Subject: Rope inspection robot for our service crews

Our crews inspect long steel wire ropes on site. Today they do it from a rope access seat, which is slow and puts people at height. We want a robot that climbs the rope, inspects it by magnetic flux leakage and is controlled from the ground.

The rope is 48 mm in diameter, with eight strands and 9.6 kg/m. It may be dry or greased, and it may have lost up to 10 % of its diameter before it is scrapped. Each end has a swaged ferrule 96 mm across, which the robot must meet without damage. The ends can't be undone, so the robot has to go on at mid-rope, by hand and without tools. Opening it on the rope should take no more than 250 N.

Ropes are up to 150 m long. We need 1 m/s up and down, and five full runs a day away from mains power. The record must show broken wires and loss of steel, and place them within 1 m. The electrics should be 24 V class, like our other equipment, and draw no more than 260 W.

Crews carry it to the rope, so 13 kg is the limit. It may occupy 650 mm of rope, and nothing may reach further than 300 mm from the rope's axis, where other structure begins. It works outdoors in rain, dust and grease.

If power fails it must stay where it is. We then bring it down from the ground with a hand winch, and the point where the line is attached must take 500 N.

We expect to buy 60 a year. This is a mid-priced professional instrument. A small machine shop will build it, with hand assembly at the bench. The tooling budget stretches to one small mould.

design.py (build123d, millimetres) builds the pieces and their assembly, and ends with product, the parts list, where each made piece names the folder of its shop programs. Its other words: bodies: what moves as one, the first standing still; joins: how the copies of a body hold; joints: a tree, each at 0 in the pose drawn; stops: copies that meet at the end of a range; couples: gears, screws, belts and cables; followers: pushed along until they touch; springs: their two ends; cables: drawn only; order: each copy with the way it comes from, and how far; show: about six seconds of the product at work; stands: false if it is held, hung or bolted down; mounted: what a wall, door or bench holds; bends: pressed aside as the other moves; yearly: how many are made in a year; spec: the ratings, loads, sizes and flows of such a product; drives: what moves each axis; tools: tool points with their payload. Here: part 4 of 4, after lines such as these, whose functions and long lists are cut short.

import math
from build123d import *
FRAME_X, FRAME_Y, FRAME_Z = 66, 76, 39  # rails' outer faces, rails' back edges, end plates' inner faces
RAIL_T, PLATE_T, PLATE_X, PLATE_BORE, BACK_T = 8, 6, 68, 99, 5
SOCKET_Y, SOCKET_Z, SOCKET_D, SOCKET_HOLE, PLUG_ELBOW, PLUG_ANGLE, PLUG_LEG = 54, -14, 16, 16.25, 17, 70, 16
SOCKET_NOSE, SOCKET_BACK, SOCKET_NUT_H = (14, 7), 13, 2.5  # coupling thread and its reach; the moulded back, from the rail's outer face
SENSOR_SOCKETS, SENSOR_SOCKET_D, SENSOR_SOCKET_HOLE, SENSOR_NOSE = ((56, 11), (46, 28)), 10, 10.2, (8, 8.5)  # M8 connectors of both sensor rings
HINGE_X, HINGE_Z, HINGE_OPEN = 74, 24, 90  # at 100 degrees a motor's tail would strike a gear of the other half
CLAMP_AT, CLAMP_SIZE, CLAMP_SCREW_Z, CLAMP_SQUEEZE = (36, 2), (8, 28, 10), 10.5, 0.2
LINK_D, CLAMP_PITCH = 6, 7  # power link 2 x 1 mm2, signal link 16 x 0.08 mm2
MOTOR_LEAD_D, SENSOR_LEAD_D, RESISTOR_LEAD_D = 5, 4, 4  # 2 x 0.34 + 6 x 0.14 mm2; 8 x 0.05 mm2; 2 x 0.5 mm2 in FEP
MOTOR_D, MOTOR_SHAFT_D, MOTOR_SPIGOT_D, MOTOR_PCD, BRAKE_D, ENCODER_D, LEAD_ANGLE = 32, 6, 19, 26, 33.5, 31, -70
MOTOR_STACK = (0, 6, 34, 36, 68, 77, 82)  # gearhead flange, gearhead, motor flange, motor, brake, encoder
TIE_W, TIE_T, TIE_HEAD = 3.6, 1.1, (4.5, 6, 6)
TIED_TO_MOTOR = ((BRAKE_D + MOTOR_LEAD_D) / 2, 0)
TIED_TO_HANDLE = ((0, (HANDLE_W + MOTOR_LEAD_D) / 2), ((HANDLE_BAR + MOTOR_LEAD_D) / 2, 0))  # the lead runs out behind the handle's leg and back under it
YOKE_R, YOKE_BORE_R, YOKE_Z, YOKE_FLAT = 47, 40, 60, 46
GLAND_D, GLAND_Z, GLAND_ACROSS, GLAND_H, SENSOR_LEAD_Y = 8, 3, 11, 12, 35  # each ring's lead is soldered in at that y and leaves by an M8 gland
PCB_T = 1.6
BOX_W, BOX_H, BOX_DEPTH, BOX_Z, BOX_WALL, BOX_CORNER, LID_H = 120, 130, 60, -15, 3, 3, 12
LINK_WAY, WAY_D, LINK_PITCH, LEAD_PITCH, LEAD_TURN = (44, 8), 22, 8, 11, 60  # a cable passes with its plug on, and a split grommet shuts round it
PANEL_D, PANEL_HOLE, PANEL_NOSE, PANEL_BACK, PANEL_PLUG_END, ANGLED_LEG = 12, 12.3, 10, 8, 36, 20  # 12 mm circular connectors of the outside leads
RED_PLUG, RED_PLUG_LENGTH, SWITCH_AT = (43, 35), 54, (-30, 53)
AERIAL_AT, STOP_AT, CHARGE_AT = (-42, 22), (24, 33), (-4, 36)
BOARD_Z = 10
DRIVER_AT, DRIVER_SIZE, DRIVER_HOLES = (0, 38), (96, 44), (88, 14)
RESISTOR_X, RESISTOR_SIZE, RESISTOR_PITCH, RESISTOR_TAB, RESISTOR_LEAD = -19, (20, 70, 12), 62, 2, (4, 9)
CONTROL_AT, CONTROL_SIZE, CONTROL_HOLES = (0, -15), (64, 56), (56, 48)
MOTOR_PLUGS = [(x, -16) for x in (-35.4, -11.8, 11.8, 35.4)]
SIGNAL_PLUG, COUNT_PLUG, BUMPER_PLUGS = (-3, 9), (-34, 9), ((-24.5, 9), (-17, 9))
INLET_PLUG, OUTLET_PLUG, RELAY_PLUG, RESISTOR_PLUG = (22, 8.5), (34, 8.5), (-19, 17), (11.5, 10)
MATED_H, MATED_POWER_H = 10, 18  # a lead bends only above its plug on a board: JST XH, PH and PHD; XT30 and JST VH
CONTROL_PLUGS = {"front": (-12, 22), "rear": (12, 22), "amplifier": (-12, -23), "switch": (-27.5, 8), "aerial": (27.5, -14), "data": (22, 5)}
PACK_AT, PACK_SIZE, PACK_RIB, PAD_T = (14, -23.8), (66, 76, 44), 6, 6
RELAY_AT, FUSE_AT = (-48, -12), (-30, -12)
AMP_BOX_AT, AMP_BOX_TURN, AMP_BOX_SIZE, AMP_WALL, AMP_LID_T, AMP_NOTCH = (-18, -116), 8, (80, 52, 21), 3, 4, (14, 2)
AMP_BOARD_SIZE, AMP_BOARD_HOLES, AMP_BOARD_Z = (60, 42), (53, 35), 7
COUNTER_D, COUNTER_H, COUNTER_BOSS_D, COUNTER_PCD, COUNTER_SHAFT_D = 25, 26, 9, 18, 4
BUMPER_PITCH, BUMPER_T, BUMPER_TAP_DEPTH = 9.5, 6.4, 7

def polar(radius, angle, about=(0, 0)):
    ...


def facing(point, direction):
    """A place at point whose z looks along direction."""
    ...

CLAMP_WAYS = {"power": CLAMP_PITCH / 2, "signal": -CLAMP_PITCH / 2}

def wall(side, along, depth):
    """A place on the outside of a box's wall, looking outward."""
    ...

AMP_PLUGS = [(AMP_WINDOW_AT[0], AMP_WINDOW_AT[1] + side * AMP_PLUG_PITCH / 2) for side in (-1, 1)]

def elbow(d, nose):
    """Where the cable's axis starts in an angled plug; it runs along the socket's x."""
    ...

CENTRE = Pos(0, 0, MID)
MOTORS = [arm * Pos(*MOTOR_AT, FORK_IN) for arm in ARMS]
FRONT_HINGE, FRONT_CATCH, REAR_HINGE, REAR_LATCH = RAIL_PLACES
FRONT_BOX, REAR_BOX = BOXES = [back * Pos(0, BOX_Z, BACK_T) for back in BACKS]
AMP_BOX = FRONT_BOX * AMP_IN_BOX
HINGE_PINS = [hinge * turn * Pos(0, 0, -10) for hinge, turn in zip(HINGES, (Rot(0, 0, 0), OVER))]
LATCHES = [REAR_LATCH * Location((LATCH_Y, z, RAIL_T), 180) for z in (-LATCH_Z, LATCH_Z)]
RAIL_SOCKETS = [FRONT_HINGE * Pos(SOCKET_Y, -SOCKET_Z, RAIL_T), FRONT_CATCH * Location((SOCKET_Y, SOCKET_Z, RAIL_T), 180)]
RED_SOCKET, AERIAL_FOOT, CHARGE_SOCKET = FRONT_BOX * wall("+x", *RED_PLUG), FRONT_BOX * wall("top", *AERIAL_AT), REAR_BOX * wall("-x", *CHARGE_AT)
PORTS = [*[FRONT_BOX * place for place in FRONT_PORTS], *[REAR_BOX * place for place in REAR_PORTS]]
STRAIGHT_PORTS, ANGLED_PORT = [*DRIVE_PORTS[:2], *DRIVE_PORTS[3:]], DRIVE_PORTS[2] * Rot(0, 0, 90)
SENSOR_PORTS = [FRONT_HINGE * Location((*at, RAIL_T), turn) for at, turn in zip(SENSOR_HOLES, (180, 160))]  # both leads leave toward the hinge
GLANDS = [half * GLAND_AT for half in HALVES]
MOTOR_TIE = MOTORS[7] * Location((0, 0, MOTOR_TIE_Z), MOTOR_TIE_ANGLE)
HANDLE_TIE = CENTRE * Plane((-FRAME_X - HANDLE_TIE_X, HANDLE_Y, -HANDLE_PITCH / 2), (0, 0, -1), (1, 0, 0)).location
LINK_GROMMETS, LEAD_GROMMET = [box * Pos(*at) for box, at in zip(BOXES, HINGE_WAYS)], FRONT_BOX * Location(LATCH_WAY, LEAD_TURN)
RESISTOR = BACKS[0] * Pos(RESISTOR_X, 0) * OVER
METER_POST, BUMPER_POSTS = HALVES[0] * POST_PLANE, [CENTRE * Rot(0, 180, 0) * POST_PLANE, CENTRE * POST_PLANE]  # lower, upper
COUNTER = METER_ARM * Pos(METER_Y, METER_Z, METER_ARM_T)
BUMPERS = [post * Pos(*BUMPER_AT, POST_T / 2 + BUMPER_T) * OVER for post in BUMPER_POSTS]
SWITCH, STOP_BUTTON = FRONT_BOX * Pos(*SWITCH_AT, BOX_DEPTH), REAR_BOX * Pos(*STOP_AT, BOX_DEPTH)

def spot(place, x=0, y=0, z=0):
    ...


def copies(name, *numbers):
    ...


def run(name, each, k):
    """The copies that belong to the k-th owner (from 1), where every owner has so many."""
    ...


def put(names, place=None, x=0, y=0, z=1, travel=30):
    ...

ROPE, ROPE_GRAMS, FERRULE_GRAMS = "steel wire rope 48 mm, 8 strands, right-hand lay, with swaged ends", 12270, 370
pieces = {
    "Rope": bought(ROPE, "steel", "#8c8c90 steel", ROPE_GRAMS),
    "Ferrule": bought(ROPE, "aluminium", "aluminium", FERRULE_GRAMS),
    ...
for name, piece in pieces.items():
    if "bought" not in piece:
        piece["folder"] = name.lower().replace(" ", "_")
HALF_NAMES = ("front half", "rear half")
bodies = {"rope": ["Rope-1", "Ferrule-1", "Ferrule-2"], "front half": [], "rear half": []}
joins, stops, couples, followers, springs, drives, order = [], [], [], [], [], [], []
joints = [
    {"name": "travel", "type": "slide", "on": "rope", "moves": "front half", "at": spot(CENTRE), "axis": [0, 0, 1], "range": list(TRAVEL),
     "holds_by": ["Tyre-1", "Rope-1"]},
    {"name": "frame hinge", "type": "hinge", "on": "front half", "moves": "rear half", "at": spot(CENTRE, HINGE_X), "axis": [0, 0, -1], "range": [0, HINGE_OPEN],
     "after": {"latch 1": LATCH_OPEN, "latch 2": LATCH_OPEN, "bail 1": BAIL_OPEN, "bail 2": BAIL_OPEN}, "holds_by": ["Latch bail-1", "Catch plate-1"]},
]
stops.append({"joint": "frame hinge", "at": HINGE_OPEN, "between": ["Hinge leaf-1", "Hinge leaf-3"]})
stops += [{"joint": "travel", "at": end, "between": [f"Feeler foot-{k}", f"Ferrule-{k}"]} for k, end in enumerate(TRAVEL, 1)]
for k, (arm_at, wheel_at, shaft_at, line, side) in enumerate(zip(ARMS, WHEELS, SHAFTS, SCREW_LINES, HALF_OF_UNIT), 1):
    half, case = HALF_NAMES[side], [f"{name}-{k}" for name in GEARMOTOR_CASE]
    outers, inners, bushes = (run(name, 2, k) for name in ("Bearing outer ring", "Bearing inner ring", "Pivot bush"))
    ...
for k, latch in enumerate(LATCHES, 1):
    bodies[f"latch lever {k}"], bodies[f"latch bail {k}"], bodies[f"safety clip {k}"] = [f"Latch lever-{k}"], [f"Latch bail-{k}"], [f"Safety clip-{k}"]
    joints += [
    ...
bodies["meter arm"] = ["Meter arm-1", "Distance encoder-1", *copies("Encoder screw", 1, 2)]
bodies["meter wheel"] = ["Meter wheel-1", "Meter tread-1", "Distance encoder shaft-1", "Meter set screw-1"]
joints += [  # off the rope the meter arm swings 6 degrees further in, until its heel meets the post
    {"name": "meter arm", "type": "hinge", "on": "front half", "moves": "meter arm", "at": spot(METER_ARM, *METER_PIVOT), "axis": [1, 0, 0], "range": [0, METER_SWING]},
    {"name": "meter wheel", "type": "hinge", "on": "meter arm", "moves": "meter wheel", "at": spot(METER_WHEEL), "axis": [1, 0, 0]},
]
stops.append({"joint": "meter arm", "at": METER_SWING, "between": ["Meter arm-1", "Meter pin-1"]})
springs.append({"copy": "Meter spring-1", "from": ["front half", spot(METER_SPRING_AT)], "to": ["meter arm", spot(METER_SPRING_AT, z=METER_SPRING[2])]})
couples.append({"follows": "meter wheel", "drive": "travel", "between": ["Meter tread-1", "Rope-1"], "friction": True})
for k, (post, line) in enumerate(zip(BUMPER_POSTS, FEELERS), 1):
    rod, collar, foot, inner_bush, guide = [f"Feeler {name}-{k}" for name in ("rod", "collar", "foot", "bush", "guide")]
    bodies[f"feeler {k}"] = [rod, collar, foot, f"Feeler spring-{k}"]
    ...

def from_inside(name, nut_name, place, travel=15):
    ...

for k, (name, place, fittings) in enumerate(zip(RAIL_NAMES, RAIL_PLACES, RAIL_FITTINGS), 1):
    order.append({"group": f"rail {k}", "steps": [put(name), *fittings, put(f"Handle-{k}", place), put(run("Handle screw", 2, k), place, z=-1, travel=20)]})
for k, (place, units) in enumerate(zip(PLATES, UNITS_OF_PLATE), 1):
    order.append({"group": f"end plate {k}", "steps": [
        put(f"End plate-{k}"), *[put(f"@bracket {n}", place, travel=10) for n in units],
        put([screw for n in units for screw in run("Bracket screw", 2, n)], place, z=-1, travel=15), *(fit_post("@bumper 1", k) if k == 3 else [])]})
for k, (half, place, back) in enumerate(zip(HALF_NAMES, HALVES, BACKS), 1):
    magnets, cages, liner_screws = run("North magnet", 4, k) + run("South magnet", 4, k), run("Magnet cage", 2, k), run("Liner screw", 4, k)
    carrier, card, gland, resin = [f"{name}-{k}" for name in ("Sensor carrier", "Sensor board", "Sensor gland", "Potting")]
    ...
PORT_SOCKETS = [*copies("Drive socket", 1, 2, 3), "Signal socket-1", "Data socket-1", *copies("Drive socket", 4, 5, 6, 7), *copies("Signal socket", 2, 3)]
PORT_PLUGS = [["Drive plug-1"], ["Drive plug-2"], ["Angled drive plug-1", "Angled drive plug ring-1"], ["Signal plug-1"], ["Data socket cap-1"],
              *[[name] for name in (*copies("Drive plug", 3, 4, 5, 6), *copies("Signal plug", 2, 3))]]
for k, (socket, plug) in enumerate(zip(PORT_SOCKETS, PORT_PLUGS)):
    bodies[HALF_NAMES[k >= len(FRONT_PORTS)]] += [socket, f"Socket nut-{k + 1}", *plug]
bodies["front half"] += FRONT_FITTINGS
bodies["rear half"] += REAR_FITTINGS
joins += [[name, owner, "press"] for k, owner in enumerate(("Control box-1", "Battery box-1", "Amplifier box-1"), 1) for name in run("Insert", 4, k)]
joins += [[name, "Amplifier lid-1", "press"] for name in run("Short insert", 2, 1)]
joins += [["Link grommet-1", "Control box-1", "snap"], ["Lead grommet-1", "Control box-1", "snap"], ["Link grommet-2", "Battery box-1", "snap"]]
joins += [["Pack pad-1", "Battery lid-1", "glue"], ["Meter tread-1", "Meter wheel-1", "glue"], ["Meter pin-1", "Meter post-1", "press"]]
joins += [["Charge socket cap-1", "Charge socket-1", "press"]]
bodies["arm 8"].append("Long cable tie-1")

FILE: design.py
bodies["rear half"].append("Short cable tie-1")
joins += [["Long cable tie-1", "Motor-8", "tie"], ["Short cable tie-1", "Handle-4", "tie"]]
joins += [[name, "Rope-1", "crimp"] for name in copies("Ferrule", 1, 2)]


def through_wall(name, nut_name, place, travel=14):
    return [put(name, place, travel=travel), put(nut_name, place, z=-1, travel=travel - 2)]


def fit_ports(*numbers):
    return [step for n in numbers for step in from_inside(PORT_SOCKETS[n - 1], f"Socket nut-{n}", PORTS[n - 1])]


def plug_ports(*numbers):
    return [put(PORT_PLUGS[n - 1], PORTS[n - 1], travel=8) for n in numbers]

# Screws and set screws in metal go in with medium threadlocker
order += [
    *[{"group": f"hinge {k}", "steps": [put(f"Hinge leaf-{k}"), put(f"Hinge leaf-{k + 2}", CENTRE, 0, 1, 0), put(f"Hinge pin-{k}", pin),
                                        put(f"Hinge washer-{k}", pin, z=-1, travel=12), put(f"Hinge nut-{k}", pin, z=-1, travel=12)]} for k, pin in enumerate(HINGE_PINS, 1)],
    {"group": "amplifier lid", "steps": [put("Amplifier lid-1"), put(run("Short insert", 2, 1), AMP_BOX, travel=8)]},
    {"group": "amplifier", "steps": [put("Amplifier box-1"), put(copies("Insert", 9, 10, 11, 12), AMP_BOX, travel=8), put("Amplifier board-1", AMP_BOX, travel=15),
                                     put(run("Amplifier board screw", 4, 1), AMP_BOX, travel=18), put("Amplifier gasket-1", AMP_BOX, travel=4),
                                     put("@amplifier lid", AMP_BOX, travel=6), put(run("Amplifier lid screw", 4, 1), AMP_BOX, travel=10),
                                     put([*run("Amplifier seal", 2, 1), "Window seal-1"], AMP_BOX, travel=4)]},
    {"group": "control box", "steps": [
        put("Control box-1"), put(run("Insert", 4, 1), FRONT_BOX, travel=8), put(["Link grommet-1", "Lead grommet-1"], FRONT_BOX, z=-1, travel=6),
        put("@amplifier", AMP_BOX, z=-1, travel=10), put(run("Amplifier box screw", 2, 1), AMP_BOX, travel=10), *fit_ports(3), *plug_ports(3)]},
    {"group": "battery box", "steps": [
        put("Battery box-1"), put(run("Insert", 4, 2), REAR_BOX, travel=8), put("Link grommet-2", REAR_BOX, z=-1, travel=6)]},
    {"group": "control lid", "steps": [put("Control lid-1"), put("Main switch-1", SWITCH, z=-1), put("Switch seal-1", SWITCH, travel=12),
                                       put("Switch nut-1", SWITCH, travel=12), put("Switch boot-1", SWITCH, travel=8)]},
    {"group": "battery lid", "steps": [put("Battery lid-1"), put(["Stop button-1", "Stop button head-1"], STOP_BUTTON), put("Stop button nut-1", STOP_BUTTON, z=-1),
                                       put("Pack pad-1", REAR_BOX, z=-1, travel=12)]},
    {"group": "meter", "steps": [put("Meter arm-1"), put(["Distance encoder-1", "Distance encoder shaft-1"], COUNTER), put(copies("Encoder screw", 1, 2), COUNTER, z=-1, travel=12),
                                 put("Meter wheel-1", COUNTER, z=-1, travel=16), put("Meter tread-1", COUNTER, z=-1, travel=16), put("Meter set screw-1", COUNTER, 1, 0, 0, 6)]},
    put(["Rope-1", "Ferrule-1", "Ferrule-2"]), put("@front half", CENTRE, 0, -1, 0, 80), put("@rear half", CENTRE, 0, 1, 0, 80),
    put(["@hinge 1", "@hinge 2"], REAR_HINGE, travel=15), put(run("Hinge screw", 8, 1), REAR_HINGE, travel=14),
    put(run("Catch plate", 2, 1), FRONT_CATCH, travel=10), put(run("Latch screw", 4, 1), FRONT_CATCH, travel=10),
    *[{"put": [f"Latch base-{k}", f"Latch lever-{k}", f"Latch bail-{k}"], "path": [[0, -3, 0], [-20, 0, 0]]} for k in (1, 2)],
    put(run("Latch screw", 4, 2), REAR_LATCH, travel=10), put(run("Safety clip", 2, 1), LATCHES[0], 1, 0, 0, 25),
    *[{"put": [f"{name} plug-1", f"{name} plug ring-1"], "path": [[side * 6, 0, 0], [0, 13, 0], [side * 30, 0, 0]]} for name, side in (("Head", 1), ("Motor", -1))],
    *[put([f"Sensor plug-{k}", f"Sensor plug ring-{k}"], port, travel=8) for k, port in enumerate(SENSOR_PORTS, 1)],
    put("Meter spring-1", CENTRE, travel=14), put("@meter", CENTRE, travel=20), put("Meter pivot-1", METER_POST, travel=16),
    put("Heat bar seal-1", FRONT_BOX, travel=10), put("@control box", FRONT_BOX, travel=60),
    put(run("Box screw seal", 4, 1), FRONT_BOX, travel=4), put(run("Box screw", 4, 1), FRONT_BOX, travel=10),
    put("Heat pad-1", FRONT_BOX, travel=45), put(["Driver board-1", "Control board-1"], FRONT_BOX, travel=45), put(copies("Board screw", 1, 2, 3, 4, 9, 10, 11, 12), FRONT_BOX, travel=8),
    *fit_ports(1, 2, 4, 5),
    put("Aerial seal-1", AERIAL_FOOT, travel=4), *through_wall("Aerial-1", "Aerial nut-1", AERIAL_FOOT),
    *through_wall("Box socket-1", "Box socket nut-1", RED_SOCKET), put("Lid gasket-1", FRONT_BOX, travel=5), put("@control lid", FRONT_BOX, travel=20),
    put(run("Lid screw", 4, 1), FRONT_BOX, travel=20), put(["Box plug-1", "Box plug ring-1"], RED_SOCKET, travel=12), *plug_ports(1, 2, 4, 5),
    put("Heat bar seal-2", REAR_BOX, travel=10), put("@battery box", REAR_BOX, travel=60),
    put(run("Box screw seal", 4, 2), REAR_BOX, travel=4), put(run("Box screw", 4, 2), REAR_BOX, travel=10),
    *fit_ports(9, 10), put("Heat pad-2", REAR_BOX, travel=45), put(["Driver board-2", "Stop relay-1", "Fuse holder-1"], REAR_BOX, travel=45),
    put(copies("Board screw", 5, 6, 7, 8, 13, 14), REAR_BOX, travel=8),
    *fit_ports(6, 7, 8, 11),
    put("Charge socket seal-1", CHARGE_SOCKET, travel=4), *through_wall("Charge socket-1", "Charge socket nut-1", CHARGE_SOCKET, 16),
    put("Charge socket cap-1", CHARGE_SOCKET, travel=6), put("Battery pack-1", REAR_BOX, travel=45), put("Lid gasket-2", REAR_BOX, travel=5),
    put("@battery lid", REAR_BOX, travel=20), put(run("Lid screw", 4, 2), REAR_BOX, travel=20), *plug_ports(*range(6, 12)),
    {"put": ["Long cable tie-1", "Short cable tie-1"], "in_place": "tied"},
]


def here(place, x=0, y=0, z=0):
    """A point of a place, with its height counted from the robot's middle."""
    return tuple((place * Pos(x, y, z)).position - CENTRE.position)


def cable(d, colour, *runs):
    """A cable through runs (body, point, point, ...); each corner is rounded as widely as its neighbours allow."""
    stations = [(body, Vector(point) + CENTRE.position) for body, *points in runs for point in points]
    legs = [b - a for (_, a), (_, b) in zip(stations, stations[1:])]
    ways = [leg.normalized() for leg in legs]
    tangents = [0, *[(b - a).length / (b + a).length for a, b in zip(ways, ways[1:])], 0]
    room = [leg.length / max(a + b, 1e-6) for leg, a, b in zip(legs, tangents, tangents[1:])]
    through = [(*stations[0], ways[0])]
    for k, (body, corner) in enumerate(stations[1:-1], 1):
        radius, before, after = min(room[k - 1], room[k], 12 * d), ways[k - 1], ways[k]
        reach, crown = radius * tangents[k], radius * (math.hypot(1, tangents[k]) - 1)
        arc = [(corner - before * reach, before), (corner + after * reach, after)]
        if tangents[k] > 0.4:
            arc.insert(1, (corner + (after - before).normalized() * crown, (before + after).normalized()))
        through += [(body, point, heading) for point, heading in arc]
    through.append((*stations[-1], ways[-1]))
    through = [a for a, b in zip(through, through[1:]) if (b[1] - a[1]).length > 0.5] + through[-1:]
    return {"d": d, "finish": f"{colour} rubber", "through": [[body, [round(v, 2) for v in point], [round(v, 4) for v in heading]] for body, point, heading in through]}


def along(place, *heights):
    return [here(place, z=z) for z in heights]


def from_motor(k, out):
    return f"arm {k}", *along(MOTORS[k - 1] * facing((0, 0, -sum(MOTOR_STACK[5:]) / 2), polar(1, LEAD_ANGLE)), ENCODER_D / 2, ENCODER_D / 2 + out)


def to_port(k, out):
    """The lead's end at the plug of a socket in a box."""
    return along(PORTS[k - 1], PANEL_PLUG_END + out, PANEL_PLUG_END)


def from_port(k, out):
    """The wires behind that socket."""
    return along(PORTS[k - 1], -PANEL_BACK, -PANEL_BACK - out)


def from_elbow(place, d, nose, out):
    return along(place * elbow(d, nose), ANGLED_LEG, ANGLED_LEG + out)


def by_grommet(place, y, outside, inside):
    return along(place * Pos(0, y), -1.5 - outside, -1.5, BOX_WALL + 1.5, BOX_WALL + 1.5 + inside)


def by_tie(place, at, start, end):
    """A lead's straight way through a cable tie, between two heights on its axis."""
    return along(place * Pos(*at), start, math.copysign(TIE_W / 2, start), math.copysign(TIE_W / 2, end), end)


def over_hinge(name, before, after):
    """From the rear clamp through the hinge's axis to the front one, so that opening bends a cable and doesn't draw it out."""
    x, z, (near, far) = FRAME_X - RAIL_T - LINK_D / 2, CLAMP_AT[1] + CLAMP_WAYS[name], [CLAMP_AT[0] + side * CLAMP_SIZE[0] / 2 for side in (-1, 1)]
    half = lambda side, out: [(x, side * y, z) for y in (far + out, far, near, 2 * near / 3)] + [(HINGE_X, side * near / 3, z), (HINGE_X, side * 0.1, z)]
    return (REAR, *half(1, before)), (FRONT, *half(-1, after)[::-1])


def from_ring(k, out):
    """A sensor ring's lead, from the potting through its gland."""
    return along(GLANDS[k - 1], SENSOR_LEAD_Y - YOKE_FLAT, GLAND_H, GLAND_H + out)


def to_driver(box, place, rise, plug=MATED_H):
    return along(box * Pos(*DRIVER_AT, BOARD_Z + PCB_T) * Pos(*place), plug + rise, plug, 0)


def to_control(name, rise, pin=0):
    return along(FRONT_BOX * Pos(*CONTROL_AT, BOARD_Z + PCB_T) * Pos(*CONTROL_PLUGS[name]) * Pos(0, pin), MATED_H + rise, MATED_H, 0)


def to_amplifier(k, rise):
    wall_top = AMP_BOX_SIZE[2] + BOX_WALL
    return along(AMP_BOX * Pos(*AMP_PLUGS[k]), wall_top + rise, wall_top, AMP_BOARD_Z + PCB_T)


def to_plug(socket, out):
    return along(socket * Location((0, 0, PLUG_ELBOW), (0, PLUG_ANGLE, 0)), PLUG_LEG + out, PLUG_LEG)


def to_socket(socket, inside, x=0, back=SOCKET_BACK):
    return along(socket * Pos(x), -back - inside, -back)


def from_bumper(k, out):
    return along(BUMPERS[k - 1] * facing((10, 2, BUMPER_T / 2), (1, 0, 0)), 0, out)


def to_block(tab, top, x, y, rise):
    """A blade on top of the relay or the fuse holder."""
    return along(REAR_BOX * Pos(*tab, BOARD_Z + top) * Pos(x, y), rise, 0)


def from_charge(y, out):
    return along(REAR_BOX * wall("-x", CHARGE_AT[0] - y, CHARGE_AT[1]), -14, -14 - out)


def to_pack(y, z, out):
    return along(REAR_BOX * Pos(*PACK_AT, PACK_MIDDLE) * facing((-PACK_SIZE[0] / 2, y, z), (-1, 0, 0)), out, 0)


def to_pack_top(x, out):
    return along(REAR_BOX * Pos(*PACK_AT, PACK_MIDDLE) * facing((x, PACK_SIZE[1] / 2, -6), (0, 1, 0)), out, 0)


def to_stop(z, out):
    return along(STOP_BUTTON * facing((0, 0, z - 20), (-1, 0, 0)), 8 + out, 8)


PACK_MIDDLE = BOX_WALL + PACK_RIB + PACK_SIZE[2] / 2
FRONT, REAR = HALF_NAMES

# Supply rails
#   Pack, 22 V, 5 Ah, 25 A. Charge socket, 25.2 V, 2 A: blocking diode and 3 A fuse in the holder, so that its pin is dead without a charger.
#   The diode's drop ends the charge at 24.6 V, which leaves room for what a descent feeds back.
#   Motor rail, 24 V, 11 A climbing, 20 A at most: 20 A fuse, stop relay, rear driver board, and by a 12 A fuse there and the power link the front one.
#   A current sensor on the rear driver board, in the return to the pack, reads the whole draw: the controller slows the motors at 260 W.
#   Where the pack takes no charge, the front driver board's chopper holds that rail to 26.5 V: the brake resistor (7 A fuse) takes 150 W, a descent gives 50 W.
#   Brake rail, 12 V, 0.7 A on each driver board: a converter keeps it steady from a full pack down to 15 V.
#   Logic rail, 24 V, 0.3 A: 2 A fuse, stop button (opens), signal link, main switch, control board; there 5 V 1 A (converter) and 3.3 V 0.4 A (regulator).
#   Relay coil, 24 V, 40 mA: from the logic rail behind the stop button, over the signal link to the watchdog transistor on the control board.
#   Only a running controller holds the relay in and the brakes off: stop button, main switch or watchdog drops both, even while the motors generate.
#   Resettable fuses: 0.35 A for each brake, 0.2 A for the 3.3 V of encoders and of sensors.
# Drives: each gearmotor has one DRV8871 (limit 2.4 A) and a lead of 8 cores for motor, brake and encoder, with a plug outside the box.
#   Gearmotors 1, 2, 5, 6: front driver board; 3, 4, 7, 8: rear driver board. A logic-level MOSFET on each board lifts its four brakes.
#   The upper units are the lower ones turned over, so their bridges take the two direction signals crossed.
#   Each encoder line has a series resistor and a clamp on its driver board. The controller stops when the wheels stall or outrun the measuring wheel.
# Sensors: two rings of six Hall sensors, their M8 plugs on the front hinge rail, head cable, amplifier board, controller's ADC.
#   Distance encoder: front driver board, controller's timer.
#   Both bumpers (shut at rest, so that a broken lead stops the robot too): rear driver board, signal link, controller's inputs.
#   Aerial: radio module on the control board, for commands. The scan is read out, and the program loaded, through the USB socket.
#   Both driver boards are alike; on the front one the plugs for link outlet, bumpers and relay stay free, on the rear one those for encoder and resistor.
cables = [
    # Outside
    cable(MOTOR_LEAD_D, "black", from_motor(1, 13), (FRONT, (-95, -4, -80), (-134, 38, -66), (-132, -20, -88), (-69, -5, -71),
          *to_plug(RAIL_SOCKETS[1], 16))),  # gearmotor 1
    cable(MOTOR_LEAD_D, "black", from_motor(2, 9), (FRONT, (-7, -68, -107),
          *from_elbow(ANGLED_PORT, PANEL_D, PANEL_NOSE, 10)[::-1])),  # gearmotor 2: 52 mm from case to plug, too short to reach the gears beside it
    cable(MOTOR_LEAD_D, "black", from_motor(3, 14), (REAR, (86, 12, -74), (84, 66, -50), (112, 89, -22), *to_port(8, 15))),  # gearmotor 3
    cable(MOTOR_LEAD_D, "black", from_motor(4, 5), (REAR, (28, 78, -102), (27, 105, -149), *to_port(9, 4))),  # gearmotor 4
    cable(MOTOR_LEAD_D, "black", from_motor(5, 19), (FRONT, (114, -135, 129), *to_port(1, 12))),  # gearmotor 5
    cable(MOTOR_LEAD_D, "black", from_motor(6, 36), (FRONT, (84, -26, 95), (88, -82, 93), (67, -89, 92), *to_port(2, 23))),  # gearmotor 6
    cable(MOTOR_LEAD_D, "black", from_motor(7, 14), (REAR, (-43, 84, 107), (-22, 119, 106), *to_port(6, 5))),  # gearmotor 7
    cable(MOTOR_LEAD_D, "black", (*from_motor(8, 15), (-108, -30, 96), *by_tie(MOTOR_TIE, TIED_TO_MOTOR, -45, 20)),
          (REAR, (-79, 77, 42), *by_tie(HANDLE_TIE, TIED_TO_HANDLE[0], 20, -9), (-125, 94, -26), (-140, 33, -42), *by_tie(HANDLE_TIE, TIED_TO_HANDLE[1], -7, 17),
           (-72, 101, -38), (-134, 110, -38), (-134, 118, 7),
           *to_port(7, 9))),  # gearmotor 8: tied to its motor and to the handle, which keeps its three loops off the open gears
    cable(7, "black", (FRONT, *along(RED_SOCKET, RED_PLUG_LENGTH, RED_PLUG_LENGTH + 15), (163, -146, -28), (106, -85, -16),
          *to_plug(RAIL_SOCKETS[0], 8))),  # sensing head
    cable(3, "black", ("meter arm", *along(COUNTER * facing((0, 0, COUNTER_H - 6), (1, 0, 0)), COUNTER_D / 2, COUNTER_D / 2 + 29)),
          (FRONT, (-25, -113, 140), *to_port(4, 7))),  # distance encoder: 131 mm from case to plug, with slack for gearmotor 5 to swing out under it
    cable(3, "black", (REAR, *from_bumper(1, 6), (-14, 73, -169), (33, 93, -129), *to_port(10, 5))),  # lower bumper
    cable(3, "black", (REAR, *from_bumper(2, 6), (9, 109, 140), *to_port(11, 5))),  # upper bumper
    # Within the frame, and from box to box
    cable(SENSOR_LEAD_D, "black", (FRONT, *from_ring(1, 10), (25, -78, 10), (31, -41, 10), (52, -26, 12), (65, -24, 9), *from_elbow(SENSOR_PORTS[0],
          *SENSOR_NOSE, 15)[::-1])),  # front sensor ring
    cable(SENSOR_LEAD_D, "black", (REAR, *from_ring(2, 22), (25, 69, 0), (36, 47, -3), (48, 26, -7), (79, 9, -7)), (FRONT, (81, -1, 1),
          *from_elbow(SENSOR_PORTS[1], *SENSOR_NOSE, 5)[::-1])),  # rear sensor ring
    cable(SENSOR_LEAD_D, "grey", (FRONT, *to_socket(SENSOR_PORTS[0], 1)[::-1], (40, -56, 11), *to_socket(RAIL_SOCKETS[0], 19, 2.5))),  # front ring, on to the head socket
    cable(SENSOR_LEAD_D, "grey", (FRONT, *to_socket(SENSOR_PORTS[1], 17)[::-1], (39, -48, 10), *to_socket(RAIL_SOCKETS[0], 15, -2.5))),  # rear ring, on to the head socket
    cable(LINK_D, "black", (REAR, *to_driver(REAR_BOX, OUTLET_PLUG, 23, MATED_POWER_H)[::-1], (21, 131, 38),
          *by_grommet(LINK_GROMMETS[1], LINK_PITCH / 2, 5, 40)[::-1]), *over_hinge("power", 5, 6),
          (FRONT, *by_grommet(LINK_GROMMETS[0], LINK_PITCH / 2, 7, 9), (47, -119, -6), *to_driver(FRONT_BOX, INLET_PLUG, 46, MATED_POWER_H))),  # power link
    cable(LINK_D, "grey", (REAR, *to_driver(REAR_BOX, SIGNAL_PLUG, 27)[::-1], (29, 120, 2),
          *by_grommet(LINK_GROMMETS[1], -LINK_PITCH / 2, 6, 20)[::-1]), *over_hinge("signal", 6, 7),
          (FRONT, *by_grommet(LINK_GROMMETS[0], -LINK_PITCH / 2, 16, 5), (58, -120, -14), (17, -129, -9), *to_control("rear", 3))),  # signal link
    cable(MOTOR_LEAD_D, "black", (FRONT, *to_socket(RAIL_SOCKETS[1], 5)[::-1], (-35, -63, -11), *by_grommet(LEAD_GROMMET, -LEAD_PITCH / 2, 3, 3),
          (-52, -131, -16), *to_driver(FRONT_BOX, MOTOR_PLUGS[1], 13))),  # gearmotor 1, from its socket on
    cable(RESISTOR_LEAD_D, "black", (FRONT, *along(RESISTOR * facing((-RESISTOR_SIZE[0] / 2, *RESISTOR_LEAD), (-1, 0, 0)), 0, 20),
          *by_grommet(LEAD_GROMMET, LEAD_PITCH / 2, 0, 7)[1:], (-35, -105, 2), *to_driver(FRONT_BOX, RESISTOR_PLUG, 24, MATED_POWER_H))),  # brake resistor
    # In the control box
    cable(4, "black", (FRONT, *from_port(3, 10), (-24, -123, -14), *to_driver(FRONT_BOX, MOTOR_PLUGS[0], 35))),  # gearmotor 2, from its socket on
    cable(4, "black", (FRONT, *from_port(1, 2), *to_driver(FRONT_BOX, MOTOR_PLUGS[2], 12))),  # gearmotor 5
    cable(4, "black", (FRONT, *from_port(2, 2), *to_driver(FRONT_BOX, MOTOR_PLUGS[3], 12))),  # gearmotor 6
    cable(3, "black", (FRONT, *from_port(4, 30), (-48, -129, 25), *to_driver(FRONT_BOX, COUNT_PLUG, 3))),  # distance encoder
    cable(3, "grey", (FRONT, *from_port(5, 4), *to_control("data", 14))),  # USB
    cable(4, "grey", (FRONT, *to_socket(RED_SOCKET, 6, back=12)[::-1], (23, -128, 13), *to_amplifier(0, 4))),  # sensing head, on to the amplifiers
    cable(3.5, "grey", (FRONT, *to_amplifier(1, 4)[::-1], *to_control("amplifier", 18))),  # amplifiers to controller
    cable(4.5, "grey", (FRONT, *to_driver(FRONT_BOX, SIGNAL_PLUG, 27)[::-1], *to_control("front", 38))),  # front drivers to controller, unsheathed
    cable(2, "red", (FRONT, *along(SWITCH * Pos(-6, -4), -23, -23 - 3), (-33, -110, 30), *to_control("switch", 12, 1))),  # to the main switch
    cable(2, "red", (FRONT, *along(SWITCH * Pos(6, -4), -23, -23 - 14), (-24, -111, -19), *to_control("switch", 3, -1))),  # and back
    cable(2, "black", (FRONT, *along(AERIAL_FOOT, -9, -9 - 10), (-15, -106, -11), *to_control("aerial", 8))),  # aerial
    # In the battery box
    cable(4, "black", (REAR, *from_port(8, 5), *to_driver(REAR_BOX, MOTOR_PLUGS[0], 6))),  # gearmotor 3
    cable(4, "black", (REAR, *from_port(9, 12), (31, 123, -26), (28, 115, -4), *to_driver(REAR_BOX, MOTOR_PLUGS[1], 12))),  # gearmotor 4
    cable(4, "black", (REAR, *from_port(6, 2), *to_driver(REAR_BOX, MOTOR_PLUGS[2], 12))),  # gearmotor 7
    cable(4, "black", (REAR, *from_port(7, 5), *to_driver(REAR_BOX, MOTOR_PLUGS[3], 6))),  # gearmotor 8
    cable(3, "black", (REAR, *from_port(10, 7), (40, 114, -57), (34, 108, -20), (21, 104, 0), *to_driver(REAR_BOX, BUMPER_PLUGS[0], 13))),  # lower bumper
    cable(3, "black", (REAR, *from_port(11, 7), *to_driver(REAR_BOX, BUMPER_PLUGS[1], 4))),  # upper bumper
    cable(3, "red", (REAR, *to_pack(8, 12, 10)[::-1], *to_block(FUSE_AT, 17, 0, -24, 19))),  # pack to fuse
    cable(3, "red", (REAR, *to_block(FUSE_AT, 17, 0, -14, 7)[::-1], *to_block(RELAY_AT, 19, -3, -24, 14))),  # 20 A fuse to relay
    cable(3, "red", (REAR, *to_block(RELAY_AT, 19, -3, -10, 9)[::-1], (33, 130, 2), (-14, 126, 37),
          *to_driver(REAR_BOX, (INLET_PLUG[0] - 2.5, INLET_PLUG[1]), 7, MATED_POWER_H))),  # relay to drivers
    cable(3, "black", (REAR, *to_pack_top(35, 6)[::-1], (-46, 113, 10),
          *to_driver(REAR_BOX, (INLET_PLUG[0] + 2.5, INLET_PLUG[1]), 27, MATED_POWER_H))),  # return to the pack
    cable(2, "red", (REAR, *to_block(FUSE_AT, 17, 2, -8, 3)[::-1], (17, 145, -4), *to_stop(-4, 4))),  # 2 A fuse to stop button
    cable(2, "red", (REAR, *to_block(RELAY_AT, 19, 4, -8, 13)[::-1], (5, 133, 27), *to_stop(4, 13))),  # stop button to relay coil
    cable(2, "blue", (REAR, *to_block(RELAY_AT, 19, 4, -13, 13)[::-1], (47, 126, -21), *to_driver(REAR_BOX, (RELAY_PLUG[0] + 1, RELAY_PLUG[1]), 8))),  # relay coil to watchdog
    cable(2, "red", (REAR, *to_block(RELAY_AT, 19, 1.5, -7, 9)[::-1], (22, 127, 39), *to_driver(REAR_BOX, (RELAY_PLUG[0] - 1, RELAY_PLUG[1]), 3))),  # and on to the logic rail
    cable(2, "red", (REAR, *from_charge(1.5, 6), *to_block(FUSE_AT, 17, -4.5, -18, 6))),  # charge socket to diode and 3 A fuse
    cable(2, "black", (REAR, *from_charge(-1.5, 3), *to_pack(30, 12, 4))),  # and its return
]

product = {
    "name": "Wire rope inspection climber",
    "yearly": 60,
    "pieces": pieces, "bodies": bodies, "joins": joins, "joints": joints, "stops": stops, "couples": couples, "followers": followers, "springs": springs,
    "bends": [[f"Safety clip-{k}", f"Latch base-{k}"] for k in (1, 2)], "drives": drives, "cables": cables, "order": order,
    "tools": [{"on": "Liner half-1", "at": spot(CENTRE), "payload_kg": 0}],  # the sensing head is all that it carries
    "show": [{"move": {"travel": 565}, "seconds": 2.5}, {"move": {"travel": -165}, "seconds": 2.5}, {"move": {"travel": 0}, "seconds": 1}],
    "stands": False, "mounted": ["Rope-1"],
    "spec": {"grams": 10000 + ROPE_GRAMS + 2 * FERRULE_GRAMS, "volts": 24, "watts": 260,
             # A dead robot is drawn down at 0.2 m/s by a hand winch on the eye: its wheels roll and its brakes slip, at 250 N at most and 6 W each.
             "loads": [{"joint": "frame hinge", "newtons": 250}, {"on": "Recovery eye-1", "newtons": 500, "way": [0, 0, -1]}]},
}
